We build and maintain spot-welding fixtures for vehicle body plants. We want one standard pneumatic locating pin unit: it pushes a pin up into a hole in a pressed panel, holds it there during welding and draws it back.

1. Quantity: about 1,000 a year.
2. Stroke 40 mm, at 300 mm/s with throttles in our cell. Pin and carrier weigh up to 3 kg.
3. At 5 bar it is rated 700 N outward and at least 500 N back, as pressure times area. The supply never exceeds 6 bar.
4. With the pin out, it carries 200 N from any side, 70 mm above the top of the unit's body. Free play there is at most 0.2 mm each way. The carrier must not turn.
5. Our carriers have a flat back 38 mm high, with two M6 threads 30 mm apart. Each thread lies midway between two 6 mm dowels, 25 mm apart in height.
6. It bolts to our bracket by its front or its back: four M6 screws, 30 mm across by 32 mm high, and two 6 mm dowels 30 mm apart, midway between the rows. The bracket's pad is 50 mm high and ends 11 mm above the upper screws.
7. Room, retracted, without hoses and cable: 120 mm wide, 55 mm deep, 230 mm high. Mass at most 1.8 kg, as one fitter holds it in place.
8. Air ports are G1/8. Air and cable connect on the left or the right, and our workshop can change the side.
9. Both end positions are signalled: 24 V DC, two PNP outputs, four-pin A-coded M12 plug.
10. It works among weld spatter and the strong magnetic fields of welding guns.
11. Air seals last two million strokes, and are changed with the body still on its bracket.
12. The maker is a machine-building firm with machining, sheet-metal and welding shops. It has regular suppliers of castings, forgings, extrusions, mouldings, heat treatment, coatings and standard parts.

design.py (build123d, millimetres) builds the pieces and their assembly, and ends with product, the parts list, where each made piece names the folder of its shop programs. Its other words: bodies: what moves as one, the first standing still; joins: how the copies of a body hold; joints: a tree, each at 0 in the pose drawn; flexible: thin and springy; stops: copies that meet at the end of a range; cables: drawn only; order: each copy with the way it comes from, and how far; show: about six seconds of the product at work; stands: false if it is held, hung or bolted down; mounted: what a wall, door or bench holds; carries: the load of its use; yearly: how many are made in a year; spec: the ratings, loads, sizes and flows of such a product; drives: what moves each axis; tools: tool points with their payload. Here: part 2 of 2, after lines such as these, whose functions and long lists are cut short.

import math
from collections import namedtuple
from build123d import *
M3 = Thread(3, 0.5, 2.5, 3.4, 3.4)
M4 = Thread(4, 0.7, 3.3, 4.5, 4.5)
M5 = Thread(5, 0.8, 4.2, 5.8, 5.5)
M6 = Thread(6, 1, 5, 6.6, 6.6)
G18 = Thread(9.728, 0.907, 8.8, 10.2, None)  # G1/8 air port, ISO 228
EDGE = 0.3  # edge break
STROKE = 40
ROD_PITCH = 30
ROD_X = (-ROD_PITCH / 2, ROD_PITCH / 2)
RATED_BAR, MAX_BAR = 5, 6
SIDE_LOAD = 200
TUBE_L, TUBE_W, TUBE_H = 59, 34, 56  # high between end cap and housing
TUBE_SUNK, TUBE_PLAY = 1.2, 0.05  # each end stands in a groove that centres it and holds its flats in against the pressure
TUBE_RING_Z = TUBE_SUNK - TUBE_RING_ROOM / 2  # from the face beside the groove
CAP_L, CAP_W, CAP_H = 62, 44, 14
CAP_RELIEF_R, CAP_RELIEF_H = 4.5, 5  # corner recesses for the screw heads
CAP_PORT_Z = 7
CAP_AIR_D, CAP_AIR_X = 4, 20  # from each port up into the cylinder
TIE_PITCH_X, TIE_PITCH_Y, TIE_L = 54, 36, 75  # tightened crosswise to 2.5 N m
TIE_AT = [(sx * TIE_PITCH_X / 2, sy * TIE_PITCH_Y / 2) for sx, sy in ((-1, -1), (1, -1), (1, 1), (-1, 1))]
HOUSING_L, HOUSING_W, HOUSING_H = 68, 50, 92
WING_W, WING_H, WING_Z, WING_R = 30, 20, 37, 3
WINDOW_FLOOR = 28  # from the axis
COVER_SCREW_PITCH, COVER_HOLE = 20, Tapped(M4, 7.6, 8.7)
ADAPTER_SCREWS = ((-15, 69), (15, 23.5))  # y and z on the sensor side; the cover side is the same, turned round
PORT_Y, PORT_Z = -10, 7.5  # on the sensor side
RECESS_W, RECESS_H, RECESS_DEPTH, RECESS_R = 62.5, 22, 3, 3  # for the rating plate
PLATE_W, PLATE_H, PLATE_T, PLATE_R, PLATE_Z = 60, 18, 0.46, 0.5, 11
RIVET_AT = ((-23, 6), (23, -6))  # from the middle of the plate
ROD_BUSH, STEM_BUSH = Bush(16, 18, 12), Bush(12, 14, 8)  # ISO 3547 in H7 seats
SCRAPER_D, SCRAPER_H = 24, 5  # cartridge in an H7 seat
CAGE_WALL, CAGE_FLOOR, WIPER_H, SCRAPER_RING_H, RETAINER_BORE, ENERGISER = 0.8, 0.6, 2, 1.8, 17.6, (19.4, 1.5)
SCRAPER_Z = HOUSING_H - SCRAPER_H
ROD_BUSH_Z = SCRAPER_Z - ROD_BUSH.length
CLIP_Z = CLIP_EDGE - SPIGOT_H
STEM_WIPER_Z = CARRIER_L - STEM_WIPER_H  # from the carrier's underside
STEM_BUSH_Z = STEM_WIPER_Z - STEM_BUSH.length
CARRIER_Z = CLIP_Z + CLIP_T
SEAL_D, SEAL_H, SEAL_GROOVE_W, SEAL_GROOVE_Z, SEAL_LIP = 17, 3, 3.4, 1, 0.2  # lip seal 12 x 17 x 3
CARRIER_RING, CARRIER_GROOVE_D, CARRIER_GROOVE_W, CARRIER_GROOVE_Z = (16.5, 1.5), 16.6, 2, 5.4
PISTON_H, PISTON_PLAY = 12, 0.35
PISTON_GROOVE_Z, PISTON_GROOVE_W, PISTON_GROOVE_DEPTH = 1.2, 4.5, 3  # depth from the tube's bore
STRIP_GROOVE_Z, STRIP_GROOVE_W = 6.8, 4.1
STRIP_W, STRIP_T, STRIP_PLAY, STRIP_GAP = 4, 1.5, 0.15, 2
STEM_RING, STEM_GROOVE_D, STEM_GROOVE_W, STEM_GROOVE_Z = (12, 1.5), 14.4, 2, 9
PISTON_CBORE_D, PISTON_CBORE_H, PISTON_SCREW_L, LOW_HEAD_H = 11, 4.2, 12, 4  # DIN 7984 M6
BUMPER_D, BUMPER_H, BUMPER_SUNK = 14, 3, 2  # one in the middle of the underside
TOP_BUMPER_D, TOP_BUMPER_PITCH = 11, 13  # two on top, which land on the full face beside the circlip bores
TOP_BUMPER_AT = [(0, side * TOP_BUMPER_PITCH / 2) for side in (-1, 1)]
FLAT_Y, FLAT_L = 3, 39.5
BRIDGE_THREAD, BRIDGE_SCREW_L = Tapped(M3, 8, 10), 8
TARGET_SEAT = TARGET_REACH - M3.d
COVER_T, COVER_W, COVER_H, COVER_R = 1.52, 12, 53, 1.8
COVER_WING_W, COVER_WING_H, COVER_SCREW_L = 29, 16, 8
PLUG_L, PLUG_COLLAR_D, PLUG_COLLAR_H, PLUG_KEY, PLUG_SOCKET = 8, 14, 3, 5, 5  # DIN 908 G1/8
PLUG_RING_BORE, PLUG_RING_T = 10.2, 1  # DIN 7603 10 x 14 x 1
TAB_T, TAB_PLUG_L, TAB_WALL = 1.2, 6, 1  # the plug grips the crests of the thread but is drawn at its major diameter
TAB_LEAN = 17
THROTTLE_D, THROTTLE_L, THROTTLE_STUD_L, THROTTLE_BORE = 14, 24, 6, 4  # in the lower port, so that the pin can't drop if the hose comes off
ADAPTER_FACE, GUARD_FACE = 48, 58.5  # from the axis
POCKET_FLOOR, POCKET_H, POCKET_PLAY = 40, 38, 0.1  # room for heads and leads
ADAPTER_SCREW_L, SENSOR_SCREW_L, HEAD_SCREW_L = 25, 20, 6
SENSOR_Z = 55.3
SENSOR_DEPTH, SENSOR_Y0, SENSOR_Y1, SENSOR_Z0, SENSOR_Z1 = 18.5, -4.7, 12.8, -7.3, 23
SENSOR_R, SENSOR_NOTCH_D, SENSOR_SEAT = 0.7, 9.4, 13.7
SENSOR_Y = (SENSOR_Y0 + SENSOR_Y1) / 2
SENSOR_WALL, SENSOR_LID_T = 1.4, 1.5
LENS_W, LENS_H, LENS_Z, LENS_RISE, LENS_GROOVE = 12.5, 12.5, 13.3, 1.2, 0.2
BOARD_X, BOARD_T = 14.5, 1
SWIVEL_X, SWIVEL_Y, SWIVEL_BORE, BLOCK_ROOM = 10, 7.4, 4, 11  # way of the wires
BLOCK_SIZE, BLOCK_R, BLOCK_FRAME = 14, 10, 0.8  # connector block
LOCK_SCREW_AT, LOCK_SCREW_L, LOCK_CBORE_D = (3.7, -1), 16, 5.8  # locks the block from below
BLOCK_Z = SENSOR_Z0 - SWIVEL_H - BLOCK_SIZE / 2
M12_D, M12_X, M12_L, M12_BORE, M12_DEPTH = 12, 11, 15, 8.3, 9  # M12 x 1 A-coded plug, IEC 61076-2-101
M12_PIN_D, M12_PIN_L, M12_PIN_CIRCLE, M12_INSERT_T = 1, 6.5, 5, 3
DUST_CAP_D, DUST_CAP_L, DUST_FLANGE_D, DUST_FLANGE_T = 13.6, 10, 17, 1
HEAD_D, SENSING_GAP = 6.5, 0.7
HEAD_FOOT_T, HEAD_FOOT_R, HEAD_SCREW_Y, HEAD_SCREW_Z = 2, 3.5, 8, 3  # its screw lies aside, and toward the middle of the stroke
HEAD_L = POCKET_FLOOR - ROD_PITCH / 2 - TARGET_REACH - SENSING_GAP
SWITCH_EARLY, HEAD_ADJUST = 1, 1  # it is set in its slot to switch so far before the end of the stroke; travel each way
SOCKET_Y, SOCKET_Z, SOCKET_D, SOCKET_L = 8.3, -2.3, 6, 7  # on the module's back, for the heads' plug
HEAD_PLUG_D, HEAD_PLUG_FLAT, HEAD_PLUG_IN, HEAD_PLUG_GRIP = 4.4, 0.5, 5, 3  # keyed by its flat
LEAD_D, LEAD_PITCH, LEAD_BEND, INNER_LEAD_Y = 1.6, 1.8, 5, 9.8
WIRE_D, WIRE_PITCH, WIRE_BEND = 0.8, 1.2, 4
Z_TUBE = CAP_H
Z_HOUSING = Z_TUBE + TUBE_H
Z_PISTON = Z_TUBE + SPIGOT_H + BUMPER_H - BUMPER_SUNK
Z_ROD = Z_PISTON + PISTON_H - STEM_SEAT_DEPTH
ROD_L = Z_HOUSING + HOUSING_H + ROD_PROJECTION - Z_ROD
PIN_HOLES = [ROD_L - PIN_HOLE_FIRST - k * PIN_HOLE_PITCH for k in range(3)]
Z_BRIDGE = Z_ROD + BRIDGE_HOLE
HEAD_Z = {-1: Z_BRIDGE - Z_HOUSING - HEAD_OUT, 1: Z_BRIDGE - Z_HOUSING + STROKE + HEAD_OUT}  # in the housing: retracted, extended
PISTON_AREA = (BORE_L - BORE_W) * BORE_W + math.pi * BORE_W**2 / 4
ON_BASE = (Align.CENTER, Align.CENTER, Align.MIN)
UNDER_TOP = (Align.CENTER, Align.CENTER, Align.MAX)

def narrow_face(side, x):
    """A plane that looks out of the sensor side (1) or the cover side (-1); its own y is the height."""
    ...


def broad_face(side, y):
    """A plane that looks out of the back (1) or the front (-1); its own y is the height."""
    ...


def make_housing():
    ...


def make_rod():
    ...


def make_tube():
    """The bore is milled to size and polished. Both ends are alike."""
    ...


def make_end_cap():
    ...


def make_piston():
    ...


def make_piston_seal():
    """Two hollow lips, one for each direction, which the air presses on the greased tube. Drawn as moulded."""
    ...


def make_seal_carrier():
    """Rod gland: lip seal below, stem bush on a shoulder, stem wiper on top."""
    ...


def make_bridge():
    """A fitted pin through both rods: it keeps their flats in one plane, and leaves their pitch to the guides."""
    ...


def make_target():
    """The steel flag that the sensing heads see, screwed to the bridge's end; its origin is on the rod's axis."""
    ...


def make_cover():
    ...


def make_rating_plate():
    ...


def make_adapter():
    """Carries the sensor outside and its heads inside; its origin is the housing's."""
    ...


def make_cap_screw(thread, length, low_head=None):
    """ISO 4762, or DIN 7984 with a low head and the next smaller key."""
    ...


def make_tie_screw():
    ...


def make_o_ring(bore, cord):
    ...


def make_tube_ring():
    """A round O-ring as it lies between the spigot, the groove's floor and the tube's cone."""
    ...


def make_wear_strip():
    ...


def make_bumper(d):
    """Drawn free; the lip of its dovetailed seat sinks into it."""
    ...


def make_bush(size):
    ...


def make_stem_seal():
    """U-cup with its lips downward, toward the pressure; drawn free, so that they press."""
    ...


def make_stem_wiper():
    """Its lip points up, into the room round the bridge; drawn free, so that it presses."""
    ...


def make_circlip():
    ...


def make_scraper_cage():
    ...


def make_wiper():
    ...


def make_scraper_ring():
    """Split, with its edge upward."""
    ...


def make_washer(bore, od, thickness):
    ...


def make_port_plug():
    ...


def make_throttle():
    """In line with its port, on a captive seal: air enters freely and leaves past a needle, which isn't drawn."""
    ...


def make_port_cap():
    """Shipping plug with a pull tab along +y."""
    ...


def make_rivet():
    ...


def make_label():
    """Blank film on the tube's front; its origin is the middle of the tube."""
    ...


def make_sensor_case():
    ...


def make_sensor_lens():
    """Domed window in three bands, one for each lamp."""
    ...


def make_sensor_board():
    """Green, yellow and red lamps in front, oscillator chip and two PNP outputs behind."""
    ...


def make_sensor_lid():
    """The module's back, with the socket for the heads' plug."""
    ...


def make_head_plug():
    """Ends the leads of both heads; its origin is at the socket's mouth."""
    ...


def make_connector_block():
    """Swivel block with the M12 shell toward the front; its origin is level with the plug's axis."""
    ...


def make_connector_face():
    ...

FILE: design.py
def make_connector_insert():
    """Four pins and the coding key, on the floor of the M12 shell."""
    with BuildPart() as insert:
        Cylinder(M12_BORE / 2, M12_INSERT_T, align=UNDER_TOP)
        with PolarLocations(M12_PIN_CIRCLE / 2, 4, start_angle=45):
            Cylinder(M12_PIN_D / 2, M12_PIN_L, align=ON_BASE)
        with Locations((0, M12_BORE / 2 - M12_PIN_D / 2)):
            Cylinder(0.45 * M12_PIN_D, M12_PIN_L, align=ON_BASE)
    return insert.part


def make_dust_cap():
    with BuildPart() as cap:
        Cylinder(DUST_FLANGE_D / 2, DUST_FLANGE_T, align=ON_BASE)
        fillet(cap.edges().filter_by(GeomType.CIRCLE), EDGE)
        Cylinder(DUST_CAP_D / 2, DUST_CAP_L, align=UNDER_TOP)
        Cylinder(M12_D / 2, DUST_CAP_L, align=UNDER_TOP, mode=Mode.SUBTRACT)
    return cap.part


def make_sensing_head():
    """Coil in a round nose along z, on a foot with a slot along the stroke."""
    reach = HEAD_SCREW_Z + HEAD_ADJUST
    with BuildPart() as head:
        with BuildSketch():
            with Locations((HEAD_SCREW_Y / 2, reach / 2)):
                RectangleRounded(HEAD_SCREW_Y + 2 * HEAD_FOOT_R, reach + 2 * HEAD_FOOT_R, HEAD_FOOT_R)
            with Locations((HEAD_SCREW_Y, HEAD_SCREW_Z)):
                SlotCenterToCenter(2 * HEAD_ADJUST, M3.clear, rotation=90, mode=Mode.SUBTRACT)
        extrude(amount=HEAD_FOOT_T)
        with Locations((0, 0, HEAD_FOOT_T)):
            Cylinder(HEAD_D / 2, HEAD_L - HEAD_FOOT_T, align=ON_BASE)
        chamfer(head.edges().group_by(Axis.Z)[-1], EDGE)
    return head.part


# ================================================================ the unit
if __name__ == "__main__":
    rod, carrier, target, top_bumper, stem_wiper = make_rod(), make_seal_carrier(), make_target(), make_bumper(TOP_BUMPER_D), make_stem_wiper()
    rod_bush, stem_bush, stem_seal, circlip = make_bush(ROD_BUSH), make_bush(STEM_BUSH), make_stem_seal(), make_circlip()
    carrier_ring, stem_ring, tube_ring = make_o_ring(*CARRIER_RING), make_o_ring(*STEM_RING), make_tube_ring()
    cage, wiper, scraper_ring, energiser = make_scraper_cage(), make_wiper(), make_scraper_ring(), make_o_ring(*ENERGISER)
    retainer = make_washer(RETAINER_BORE, SCRAPER_D - 2 * CAGE_WALL, CAGE_FLOOR)
    plug, plug_ring, port_cap = make_port_plug(), make_washer(PLUG_RING_BORE, PLUG_COLLAR_D, PLUG_RING_T), make_port_cap()
    rivet, sensing_head = make_rivet(), make_sensing_head()
    tie_screw, piston_screw = make_tie_screw(), make_cap_screw(M6, PISTON_SCREW_L, LOW_HEAD_H)
    bridge_screw, cover_screw = make_cap_screw(M3, BRIDGE_SCREW_L), make_cap_screw(M4, COVER_SCREW_L)
    adapter_screw, head_screw = make_cap_screw(M5, ADAPTER_SCREW_L), make_cap_screw(M3, HEAD_SCREW_L)

    flip = Rot(180, 0, 0)
    at_housing, at_piston = Pos(0, 0, Z_HOUSING), Pos(0, 0, Z_PISTON)
    guides = [at_housing * Pos(x, 0, 0) for x in ROD_X]
    scrapers = [guide * Pos(0, 0, SCRAPER_Z) for guide in guides]
    carriers = [guide * Pos(0, 0, CARRIER_Z) for guide in guides]
    targets = [narrow_face(side, ROD_PITCH / 2).location * Pos(0, Z_BRIDGE) for side in (-1, 1)]
    upper_port, lower_port = ({side: place * narrow_face(side, length / 2).location * Pos(y, z) for side in (-1, 1)}
                              for place, length, y, z in ((at_housing, HOUSING_L, PORT_Y, PORT_Z), (Pos(), CAP_L, 0, CAP_PORT_Z)))
    spare_ports = [upper_port[-1], lower_port[-1]]
    at_cover = at_housing * narrow_face(-1, WINDOW_FLOOR).location * Pos(0, WING_Z)
    at_plate = at_housing * broad_face(1, HOUSING_W / 2 - RECESS_DEPTH).location * Pos(0, PLATE_Z)
    adapter_face = at_housing * narrow_face(1, ADAPTER_FACE).location
    heads = [at_housing * Plane((POCKET_FLOOR, 0, z), x_dir=(0, end, 0), z_dir=(-1, 0, 0)).location for end, z in HEAD_Z.items()]
    at_sensor = at_housing * Pos(ADAPTER_FACE, 0, SENSOR_Z)
    at_m12 = at_sensor * Location((M12_X, SENSOR_Y0 - M12_L, BLOCK_Z), (90, 0, 0))

    assembly = Compound(children=[
        at_housing * make_housing(),  # Housing-1
        Pos(0, 0, Z_TUBE - TUBE_SUNK) * make_tube(),  # Tube-1
        Pos() * make_end_cap(),  # End cap-1
        *[Pos(x, y, CAP_RELIEF_H) * flip * tie_screw for x, y in TIE_AT],  # Tie screw
        *[Pos(0, 0, z) * tube_ring for z in (Z_HOUSING + TUBE_RING_Z, Z_TUBE - TUBE_RING_Z)],  # Tube O-ring
        *[guide * Pos(0, 0, ROD_BUSH_Z) * rod_bush for guide in guides],  # Rod bush
        *[place * carrier for place in carriers],  # Seal carrier
        *[place * Pos(0, 0, STEM_BUSH_Z) * stem_bush for place in carriers],  # Stem bush
        *[place * Pos(0, 0, STEM_WIPER_Z) * stem_wiper for place in carriers],  # Stem wiper
        *[place * Pos(0, 0, SEAL_GROOVE_Z + SEAL_GROOVE_W - SEAL_H) * stem_seal for place in carriers],  # Stem seal
        *[place * Pos(0, 0, CARRIER_GROOVE_Z + CARRIER_GROOVE_W / 2) * carrier_ring for place in carriers],  # Carrier O-ring
        *[guide * Pos(0, 0, CLIP_Z) * circlip for guide in guides],  # Circlip
        *[place * cage for place in scrapers],  # Scraper cage
        *[place * Pos(0, 0, CAGE_FLOOR) * wiper for place in scrapers],  # Wiper
        *[place * Pos(0, 0, CAGE_FLOOR + WIPER_H) * scraper_ring for place in scrapers],  # Scraper ring
        *[place * Pos(0, 0, CAGE_FLOOR + WIPER_H + SCRAPER_RING_H / 2) * energiser for place in scrapers],  # Scraper energiser
        *[place * Pos(0, 0, SCRAPER_H - CAGE_FLOOR) * retainer for place in scrapers],  # Scraper retainer
        *[Pos(x, 0, Z_ROD) * rod for x in ROD_X],  # Rod
        Location((0, 0, Z_BRIDGE), (0, 90, 0)) * make_bridge(),  # Bridge-1
        *[place * target for place in targets],  # Target
        *[place * Pos(0, 0, TARGET_SEAT) * bridge_screw for place in targets],  # Bridge screw
        at_piston * make_piston(),  # Piston-1
        at_piston * Pos(0, 0, PISTON_GROOVE_Z + PISTON_GROOVE_W / 2) * make_piston_seal(),  # Piston seal-1
        at_piston * Pos(0, 0, STRIP_GROOVE_Z + (STRIP_GROOVE_W - STRIP_W) / 2) * make_wear_strip(),  # Wear strip-1
        at_piston * Pos(0, 0, BUMPER_SUNK - BUMPER_H) * make_bumper(BUMPER_D),  # Bumper-1
        *[at_piston * Pos(x, y, PISTON_H - BUMPER_SUNK) * top_bumper for x, y in TOP_BUMPER_AT],  # Top bumper
        *[at_piston * Pos(x, 0, STEM_GROOVE_Z + STEM_GROOVE_W / 2) * stem_ring for x in ROD_X],  # Stem O-ring
        *[at_piston * Pos(x, 0, PISTON_CBORE_H) * flip * piston_screw for x in ROD_X],  # Piston screw
        *[port * plug_ring for port in spare_ports],  # Plug ring
        *[port * Pos(0, 0, PLUG_RING_T) * plug for port in spare_ports],  # Port plug
        upper_port[1] * Rot(0, 0, 180) * port_cap,  # Port cap-1
        lower_port[1] * Pos(0, 0, THROTTLE_L) * Rot(0, 0, -TAB_LEAN) * port_cap,  # Port cap-2
        lower_port[1] * make_throttle(),  # Throttle-1
        at_cover * make_cover(),  # Window cover-1
        *[at_cover * Pos(side * COVER_SCREW_PITCH / 2, 0, COVER_T) * cover_screw for side in (-1, 1)],  # Cover screw
        at_plate * make_rating_plate(),  # Rating plate-1
        *[at_plate * Pos(-x, z, PLATE_T) * rivet for x, z in RIVET_AT],  # Plate rivet
        Pos(0, 0, Z_TUBE + TUBE_H / 2) * make_label(),  # Tube label-1
        at_housing * make_adapter(),  # Sensor adapter-1
        *[adapter_face * Pos(y, z) * adapter_screw for y, z in ADAPTER_SCREWS],  # Adapter screw
        *[place * sensing_head for place in heads],  # Sensing head
        *[place * Pos(HEAD_SCREW_Y, HEAD_SCREW_Z, HEAD_FOOT_T) * head_screw for place in heads],  # Head screw
        at_sensor * Pos(-SOCKET_L, SOCKET_Y, SOCKET_Z) * make_head_plug(),  # Head plug-1
        at_sensor * make_sensor_case(),  # Sensor case-1
        at_sensor * Pos(SENSOR_DEPTH, SENSOR_Y, LENS_Z) * make_sensor_lens(),  # Sensor lens-1
        at_sensor * Pos(BOARD_X, 0, 0) * make_sensor_board(),  # Sensor board-1
        at_sensor * make_sensor_lid(),  # Sensor lid-1
        at_sensor * Pos(0, 0, BLOCK_Z) * make_connector_block(),  # Connector block-1
        at_sensor * Pos(SENSOR_DEPTH, SENSOR_Y, BLOCK_Z) * make_connector_face(),  # Connector face-1
        at_sensor * Pos(*LOCK_SCREW_AT, BLOCK_Z - BLOCK_SIZE / 2 + M3.d) * flip * make_cap_screw(M3, LOCK_SCREW_L),  # Connector screw-1
        at_m12 * Pos(0, 0, -M12_DEPTH) * make_connector_insert(),  # Connector insert-1
        at_m12 * make_dust_cap(),  # Connector cap-1
        adapter_face * Pos(0, SENSOR_Z, SENSOR_SEAT) * make_cap_screw(M5, SENSOR_SCREW_L),  # Sensor screw-1
    ])


def both(name):
    return [f"{name}-1", f"{name}-2"]


def head_lead(end):
    """From the heads' plug, through the adapter's pocket, to the lower (-1) or upper (1) head; it is cut to length."""
    x, z = ADAPTER_FACE - SOCKET_L - HEAD_PLUG_GRIP, Z_SENSOR + SOCKET_Z + end * LEAD_PITCH / 2
    nose = Z_HOUSING + HEAD_Z[end] - end * HEAD_D / 2
    lean = math.atan2(SOCKET_Y, abs(nose - z) - LEAD_BEND / 2)
    way = [0, -math.sin(lean), end * math.cos(lean)]
    points = [([x, SOCKET_Y, z], COVER_SIDE), ([x - LEAD_BEND, SOCKET_Y + way[1] * LEAD_BEND, z + way[2] * LEAD_BEND], way), ([x - LEAD_BEND, 0, nose], [0, 0, end])]
    return {"d": LEAD_D, "finish": "black rubber", "through": [["frame", at, along] for at, along in points]}


def socket_lead(end):
    """Inside the module, from its board to the back of the socket."""
    z = Z_SENSOR + SOCKET_Z + end * LEAD_PITCH / 2
    return {"d": LEAD_D, "finish": "black rubber", "through": [["frame", [ADAPTER_FACE + x, INNER_LEAD_Y, z], COVER_SIDE] for x in (BOARD_X, SENSOR_LID_T)]}


def plug_wire(colour, across, level):
    """From the sensor's board, down the swivel neck, to one pin of the M12 plug."""
    x, y = ADAPTER_FACE + SWIVEL_X + across * WIRE_PITCH / 2, SWIVEL_Y - level * WIRE_PITCH / 2
    z_plug, pin = Z_SENSOR + BLOCK_Z, M12_PIN_CIRCLE / 2 * math.sqrt(0.5)
    z_floor = Z_SENSOR + SENSOR_Z0 + SENSOR_WALL
    points = [([ADAPTER_FACE + BOARD_X, y, z_floor + ADAPTER_FACE + BOARD_X - x], COVER_SIDE), ([x, y, z_floor], DOWN),
              ([x, y, z_plug + level * pin + WIRE_BEND], DOWN), ([x, y - WIRE_BEND, z_plug + level * pin], FRONT),
              ([ADAPTER_FACE + M12_X + across * pin, SENSOR_Y0 - M12_L + M12_DEPTH + M12_INSERT_T, z_plug + level * pin], FRONT)]
    return {"d": WIRE_D, "finish": f"{colour} plastic", "through": [["frame", at, along] for at, along in points]}


UP, DOWN, FRONT, BACK, COVER_SIDE, SENSOR_SIDE = [0, 0, 1], [0, 0, -1], [0, -1, 0], [0, 1, 0], [-1, 0, 0], [1, 0, 0]
SCRAPER = "rod scraper cartridge 16 x 24 x 5, brass scraper with polyurethane wiper"
SENSOR = "inductive clamp sensor module 10 to 30 V DC, 2 x PNP 100 mA, M12 4-pin plug"
SCRAPER_PARTS = ["Scraper cage", "Wiper", "Scraper ring", "Scraper energiser", "Scraper retainer"]
SENSOR_PARTS = ["Sensor case-1", "Sensor lens-1", "Sensor board-1", "Sensor lid-1", "Connector block-1", "Connector face-1", "Connector screw-1", "Connector insert-1"]
ALUMINIUM = {"material": "aluminium 6061-T6", "finish": "anodised aluminium"}
NITRILE = {"material": "rubber NBR", "finish": "black rubber"}
LINED_STEEL = {"material": "mild steel strip with sintered bronze and PTFE lining", "finish": "tin-plated steel"}
POLYTHENE = {"material": "LDPE", "finish": "#e6e4d8 plastic"}
Z_SENSOR = Z_HOUSING + SENSOR_Z
Z_PIN = Z_ROD + PIN_HOLES[1]

product = {
    "name": "Twin-rod pneumatic locating pin unit",
    "yearly": 1000,
    "pieces": {
        "Housing": {"folder": "housing", **ALUMINIUM},
        "Tube": {"folder": "tube", "material": "aluminium 6063-T6", "finish": "anodised aluminium"},
        "End cap": {"folder": "end_cap", **ALUMINIUM},
        "Piston": {"folder": "piston", **ALUMINIUM, "finish": "aluminium"},
        "Sensor adapter": {"folder": "sensor_adapter", **ALUMINIUM},
        "Rod": {"folder": "rod", "material": "hardened shaft steel", "finish": "chrome"},
        "Piston seal": {"folder": "piston_seal", **NITRILE},
        "Seal carrier": {"folder": "seal_carrier", "material": "brass C360", "finish": "brass"},
        "Bridge": {"folder": "bridge", "material": "alloy steel 42CrMo4", "finish": "blackened steel"},
        "Target": {"folder": "target", "material": "free-cutting steel 11SMnPb30", "finish": "zinc steel"},
        "Window cover": {"folder": "window_cover", "material": "steel DC01", "finish": "nickel"},
        "Rating plate": {"folder": "rating_plate", "material": "aluminium 5052-H32", "finish": "anodised aluminium"},
        "Tie screw": {"bought": f"ISO4762 M4x{TIE_L}", "finish": "zinc steel"},
        "Piston screw": {"bought": f"low head socket cap screw DIN 7984 M6 x {PISTON_SCREW_L}, 8.8, hexagon socket 4, precoated with thread locker",
                         "material": "bolt steel 23MnB4", "finish": "blackened steel",
                         "threads": [{"male": True, "d": M6.d, "pitch": M6.pitch, "from": [0, 0, 0], "to": [0, 0, -PISTON_SCREW_L]}]},
        "Bridge screw": {"bought": f"ISO4762 M3x{BRIDGE_SCREW_L}", "finish": "zinc steel"},
        "Cover screw": {"bought": f"ISO4762 M4x{COVER_SCREW_L}", "finish": "zinc steel"},
        "Adapter screw": {"bought": f"ISO4762 M5x{ADAPTER_SCREW_L}", "finish": "zinc steel"},
        "Sensor screw": {"bought": f"ISO4762 M5x{SENSOR_SCREW_L}", "finish": "zinc steel"},
        "Head screw": {"bought": f"ISO4762 M3x{HEAD_SCREW_L}", "finish": "zinc steel"},
        "Carrier O-ring": {"bought": "ORING 16.5x1.5", **NITRILE},
        "Stem O-ring": {"bought": "ORING 12x1.5", **NITRILE},
        "Tube O-ring": {"bought": "nitrile O-ring 44 x 1.2, laid oval", **NITRILE},
        "Stem seal": {"bought": "pneumatic rod lip seal 12 x 17 x 3, polyurethane", "material": "TPU", "finish": "#1f7a4d plastic"},
        "Stem wiper": {"bought": "press-in rod wiper 12 x 15 x 2.5, polyurethane on a steel ring", "material": "TPU", "finish": "#c0281e plastic"},
        "Wear strip": {"bought": "guide strip 4 x 1.5, filled PTFE, cut to length", "material": "PTFE", "finish": "#b8702e plastic", "flexible": True},
        "Bumper": {"bought": "polyurethane bumper disc 14 x 3, 90 Shore A", "material": "TPU", "finish": "#d8b24a plastic"},
        "Top bumper": {"bought": "polyurethane bumper disc 11 x 3, 90 Shore A", "material": "TPU", "finish": "#d8b24a plastic"},
        "Rod bush": {"bought": "wrapped composite bush 16 x 18 x 12, ISO 3547", **LINED_STEEL, "grams": 4.8},
        "Stem bush": {"bought": "wrapped composite bush 12 x 14 x 8, ISO 3547", **LINED_STEEL, "grams": 2.4},
        "Circlip": {"bought": "bore circlip DIN 472 20 x 1, groove 21 x 1.1", "material": "spring steel", "finish": "blackened steel", "grams": 0.8, "flexible": True},
        "Scraper cage": {"bought": SCRAPER, "material": "mild steel S235", "finish": "blackened steel"},
        "Wiper": {"bought": SCRAPER, "material": "TPU", "finish": "#c0281e plastic"},
        "Scraper ring": {"bought": SCRAPER, "material": "brass C360", "finish": "brass"},
        "Scraper energiser": {"bought": SCRAPER, **NITRILE},
        "Scraper retainer": {"bought": SCRAPER, "material": "stainless steel 304", "finish": "stainless steel"},
        "Port plug": {"bought": "screw plug DIN908 G1/8, steel, hexagon socket 5", "material": "mild steel S235", "finish": "steel", "grams": 7.1,
                      "threads": [{"male": True, "d": G18.d, "pitch": G18.pitch, "from": [0, 0, 0], "to": [0, 0, -PLUG_L]}]},
        "Plug ring": {"bought": "flat sealing ring DIN 7603 10 x 14 x 1, copper", "material": "copper", "finish": "copper"},
        "Port cap": {"bought": "pull-tab shipping plug for G1/8, LDPE", **POLYTHENE},
        "Throttle": {"bought": "in-line one-way flow control valve, G1/8 male to G1/8 female, free flow toward the male thread, captive seal",
                     "material": "brass C360", "finish": "nickel",
                     "threads": [{"male": True, "d": G18.d, "pitch": G18.pitch, "from": [0, 0, 0], "to": [0, 0, -THROTTLE_STUD_L]}]},
        "Connector cap": {"bought": "flanged dust cap for M12, LDPE", "material": "LDPE", "finish": "#dde0ea plastic"},
        "Plate rivet": {"bought": "grooved pin 2.5 x 5, round head, steel, ISO 8746", "material": "mild steel", "finish": "steel", "grams": 0.3},
        "Tube label": {"bought": "self-adhesive label blank 27.5 x 54, metallised film", "material": "PET", "finish": "#c3c6cc plastic"},
        "Sensing head": {"bought": "shielded inductive sensing head 6.5 mm, range 1.5 mm, on its lead", "material": "PBT-GF30", "finish": "black plastic", "grams": 3},
        "Head plug": {"bought": "keyed miniature 4-pin plug, moulded onto the leads of both heads", "material": "PA6", "finish": "black plastic"},
        "Sensor case": {"bought": SENSOR, "material": "PBT-GF30", "finish": "black plastic", "grams": 14},
        "Sensor lens": {"bought": SENSOR, "material": "PC", "finish": "#2b2a2c plastic"},
        "Sensor board": {"bought": SENSOR, "material": "FR4", "finish": "#1d6b35 plastic", "grams": 2},
        "Sensor lid": {"bought": SENSOR, "material": "PBT-GF30", "finish": "black plastic"},
        "Connector block": {"bought": SENSOR, "material": "zinc", "finish": "#7c7f7e paint"},
        "Connector face": {"bought": SENSOR, "material": "PBT-GF30", "finish": "black plastic"},
        "Connector screw": {"bought": SENSOR, "material": "bolt steel 23MnB4", "finish": "zinc steel"},
        "Connector insert": {"bought": SENSOR, "material": "PA6-GF30", "finish": "black plastic"},
    },
    "bodies": {
        "frame": ["Housing-1"],
        "slide": ["Piston-1", "Piston seal-1", "Wear strip-1", "Bridge-1", "Bumper-1",
                  *[copy for name in ("Rod", "Target", "Bridge screw", "Top bumper", "Stem O-ring", "Piston screw") for copy in both(name)]],
    },
    # Bushes, grooved pins, the heads' plug and the connector cap are sold with their interference and drawn as fitted
    # The bumpers are held by the undercut of their seats, and the bridge screws are set with thread locker
    "joins": [
        *[[copy, "Housing-1", "press"] for name in ("Rod bush", "Scraper cage", "Plate rivet") for copy in both(name)],
        *[[f"{name}-{n}", f"Seal carrier-{n}", "press"] for name in ("Stem bush", "Stem wiper") for n in (1, 2)],
        *[[f"Scraper retainer-{n}", f"Scraper cage-{n}", "press"] for n in (1, 2)],
        *[[copy, "Piston-1", "press"] for copy in ("Bumper-1", *both("Top bumper"))],
        ["Port cap-1", "Housing-1", "press"], ["Port cap-2", "Throttle-1", "press"], ["Connector cap-1", "Connector block-1", "press"],
        ["Head plug-1", "Sensor lid-1", "press"], ["Tube label-1", "Tube-1", "glue"],
    ],
    "joints": [{"name": "stroke", "type": "slide", "on": "frame", "moves": "slide", "at": [ROD_X[0], 0, Z_HOUSING + ROD_BUSH_Z], "axis": UP, "range": [0, STROKE]}],
    "stops": [{"joint": "stroke", "at": 0, "between": ["Bumper-1", "End cap-1"]}, {"joint": "stroke", "at": STROKE, "between": ["Top bumper-1", "Housing-1"]}],
    # Forces are pressure times area, as cylinders are rated; the greased seals and wipers take about 50 N of them.
    # These are the forces outward; the stems take 16% of the area, so that it pulls with 600 N at 5 bar
    "drives": [{"joint": "stroke", "by": ["Tube-1", "Piston-1"], "rated": round(PISTON_AREA * RATED_BAR / 10), "peak": round(PISTON_AREA * MAX_BAR / 10), "speed": 300, "brake": False}],
    "tools": [{"on": "Rod-1", "at": [0, FLAT_Y, Z_PIN], "payload_kg": 3}],

    # Air: 5 bar (6 at most) from the cell's 5/2 valve and throttles to the two G1/8 ports on the sensor side; the cell's stop circuit vents that valve.
    # The lower hose goes into the one-way throttle, which is set for 300 mm/s and stays in its port if the hose comes off.
    # The three shipping caps are pulled off before the hoses and the cable go on.
    # 24 V DC rail (10 to 30 V, 0.25 A at most) from the cell's controller, fused there: M12 pin 1 (brown) and pin 3 (blue) feed the sensor board.
    # Each sensing head is an input of that board on its own two-core lead, through the keyed plug. The board's PNP outputs, 100 mA each, leave on
    # pin 4 (black: retracted) and pin 2 (white: extended). There is no motor, brake, encoder or fan, and no cable moves.
    "cables": [*[lead(end) for lead in (head_lead, socket_lead) for end in HEAD_Z],
               plug_wire("brown", 1, 1), plug_wire("white", -1, 1), plug_wire("blue", -1, -1), plug_wire("black", 1, -1)],
    "order": [
        {"put": ["Housing-1"]},
        {"put": both("Rod bush"), "from": UP, "travel": 25},
        *[{"put": [f"{name}-{n}" for name in SCRAPER_PARTS], "from": UP, "travel": 15} for n in (1, 2)],
        *[step for n in (1, 2) for step in (
            {"group": f"gland {n}", "steps": [
                {"put": [f"Seal carrier-{n}"]},
                {"put": [f"Stem bush-{n}"], "from": UP, "travel": 15},
                {"put": [f"Stem wiper-{n}"], "from": UP, "travel": 10},
                {"put": [f"Stem seal-{n}"], "from": DOWN, "travel": 10},
                {"put": [f"Carrier O-ring-{n}"], "from": UP, "travel": 20}]},
            {"put": [f"@gland {n}"], "from": DOWN, "travel": 25})],
        {"put": both("Circlip"), "from": DOWN, "travel": 10},
        {"put": both("Rod"), "from": UP, "travel": 140},  # stem first, so that no lip meets a flat or a hole
        {"group": "bridge", "steps": [
            {"put": ["Bridge-1"]},
            {"put": ["Target-1"], "from": COVER_SIDE, "travel": 10},
            {"put": ["Bridge screw-1"], "from": COVER_SIDE, "travel": 15}]},
        {"put": ["@bridge"], "from": COVER_SIDE, "travel": 60},
        {"put": ["Target-2"], "from": SENSOR_SIDE, "travel": 20},
        {"put": ["Bridge screw-2"], "from": SENSOR_SIDE, "travel": 25},
        {"group": "piston", "steps": [
            {"put": ["Piston-1"]},
            {"put": ["Piston seal-1"], "from": DOWN, "travel": 10},
            {"put": ["Wear strip-1"], "from": UP, "travel": 10},
            {"put": ["Bumper-1"], "from": DOWN, "travel": 10},
            {"put": [*both("Top bumper"), *both("Stem O-ring")], "from": UP, "travel": 10}]},
        {"put": ["@piston"], "from": DOWN, "travel": 15},
        {"put": both("Piston screw"), "from": DOWN, "travel": 25},
        {"put": ["Tube O-ring-1"], "from": DOWN, "travel": 60},
        {"put": ["Tube-1"], "from": DOWN, "travel": 60},
        {"group": "end cap", "steps": [{"put": ["End cap-1"]}, {"put": ["Tube O-ring-2"], "from": UP, "travel": 10}]},
        {"put": ["@end cap"], "from": DOWN, "travel": 15},
        {"put": [*both("Tie screw"), "Tie screw-3", "Tie screw-4"], "from": DOWN, "travel": 85},
        *[step for n in (1, 2) for step in (
            {"group": f"plug {n}", "steps": [{"put": [f"Port plug-{n}"]}, {"put": [f"Plug ring-{n}"], "from": SENSOR_SIDE, "travel": 10}]},
            {"put": [f"@plug {n}"], "from": COVER_SIDE, "travel": 15})],
        {"put": ["Window cover-1"], "from": COVER_SIDE, "travel": 15},
        {"put": both("Cover screw"), "from": COVER_SIDE, "travel": 20},
        {"group": "sensor", "steps": [
            {"put": ["Sensor adapter-1"]},
            {"put": both("Sensing head"), "from": COVER_SIDE, "travel": 15},
            {"put": both("Head screw"), "from": COVER_SIDE, "travel": 20},
            {"put": SENSOR_PARTS, "from": SENSOR_SIDE, "travel": 20},
            {"put": ["Sensor screw-1"], "from": SENSOR_SIDE, "travel": 30},
            {"put": ["Head plug-1"], "from": COVER_SIDE, "travel": 20}]},
        {"put": ["@sensor"], "from": SENSOR_SIDE, "travel": 20},
        {"put": both("Adapter screw"), "from": SENSOR_SIDE, "travel": 45},
        {"put": ["Rating plate-1"], "from": BACK, "travel": 10},
        {"put": both("Plate rivet"), "from": BACK, "travel": 15},
        {"put": ["Tube label-1"], "from": FRONT, "travel": 15},
        {"put": ["Throttle-1"], "from": SENSOR_SIDE, "travel": 15},
        {"put": both("Port cap"), "from": SENSOR_SIDE, "travel": 15},
        {"put": ["Connector cap-1"], "from": FRONT, "travel": 15},
    ],
    "show": [
        {"move": {"stroke": STROKE}, "seconds": 1}, {"move": {"stroke": STROKE}, "seconds": 1}, {"move": {"stroke": 0}, "seconds": 1},
        {"move": {"stroke": STROKE}, "seconds": 1}, {"move": {"stroke": STROKE}, "seconds": 1}, {"move": {"stroke": 0}, "seconds": 1},
    ],
    "carries": [{"on": both("Rod"), "newtons": SIDE_LOAD, "way": BACK}],
    "stands": False,
    "mounted": ["Housing-1"],
    "spec": {
        "grams": 1600,
        "size": [None, HOUSING_W, Z_ROD + ROD_L],
        "volts": 24,
        "mates": [["Housing-1", "G1/8"], ["End cap-1", "G1/8"], ["Housing-1", "M6"]],
        "loads": [{"in": "Tube-1", "bar": MAX_BAR}],
        "work": [{"drive": "stroke", "by": "fluid", "out": "stroke", "travel": STROKE, "newtons": 700, "rated": round(PISTON_AREA * RATED_BAR / 10)}],
        "flows": [  # each from its port, through its side of the piston, to the plugged spare port
            {"of": "air", "bar": MAX_BAR, "in": [CAP_L / 2 - THROTTLE_STUD_L - 1, 0, CAP_PORT_Z], "out": [-CAP_AIR_X, 0, CAP_PORT_Z], "open": {"stroke": STROKE / 2}, "bore": 3},
            {"of": "air", "bar": MAX_BAR, "in": [HOUSING_L / 2 - TAB_PLUG_L - 1, PORT_Y, Z_HOUSING + PORT_Z],
             "out": [PLUG_L + 1 - HOUSING_L / 2, -PORT_Y, Z_HOUSING + PORT_Z], "open": {"stroke": STROKE / 2}, "bore": 3},
        ],
    },
}
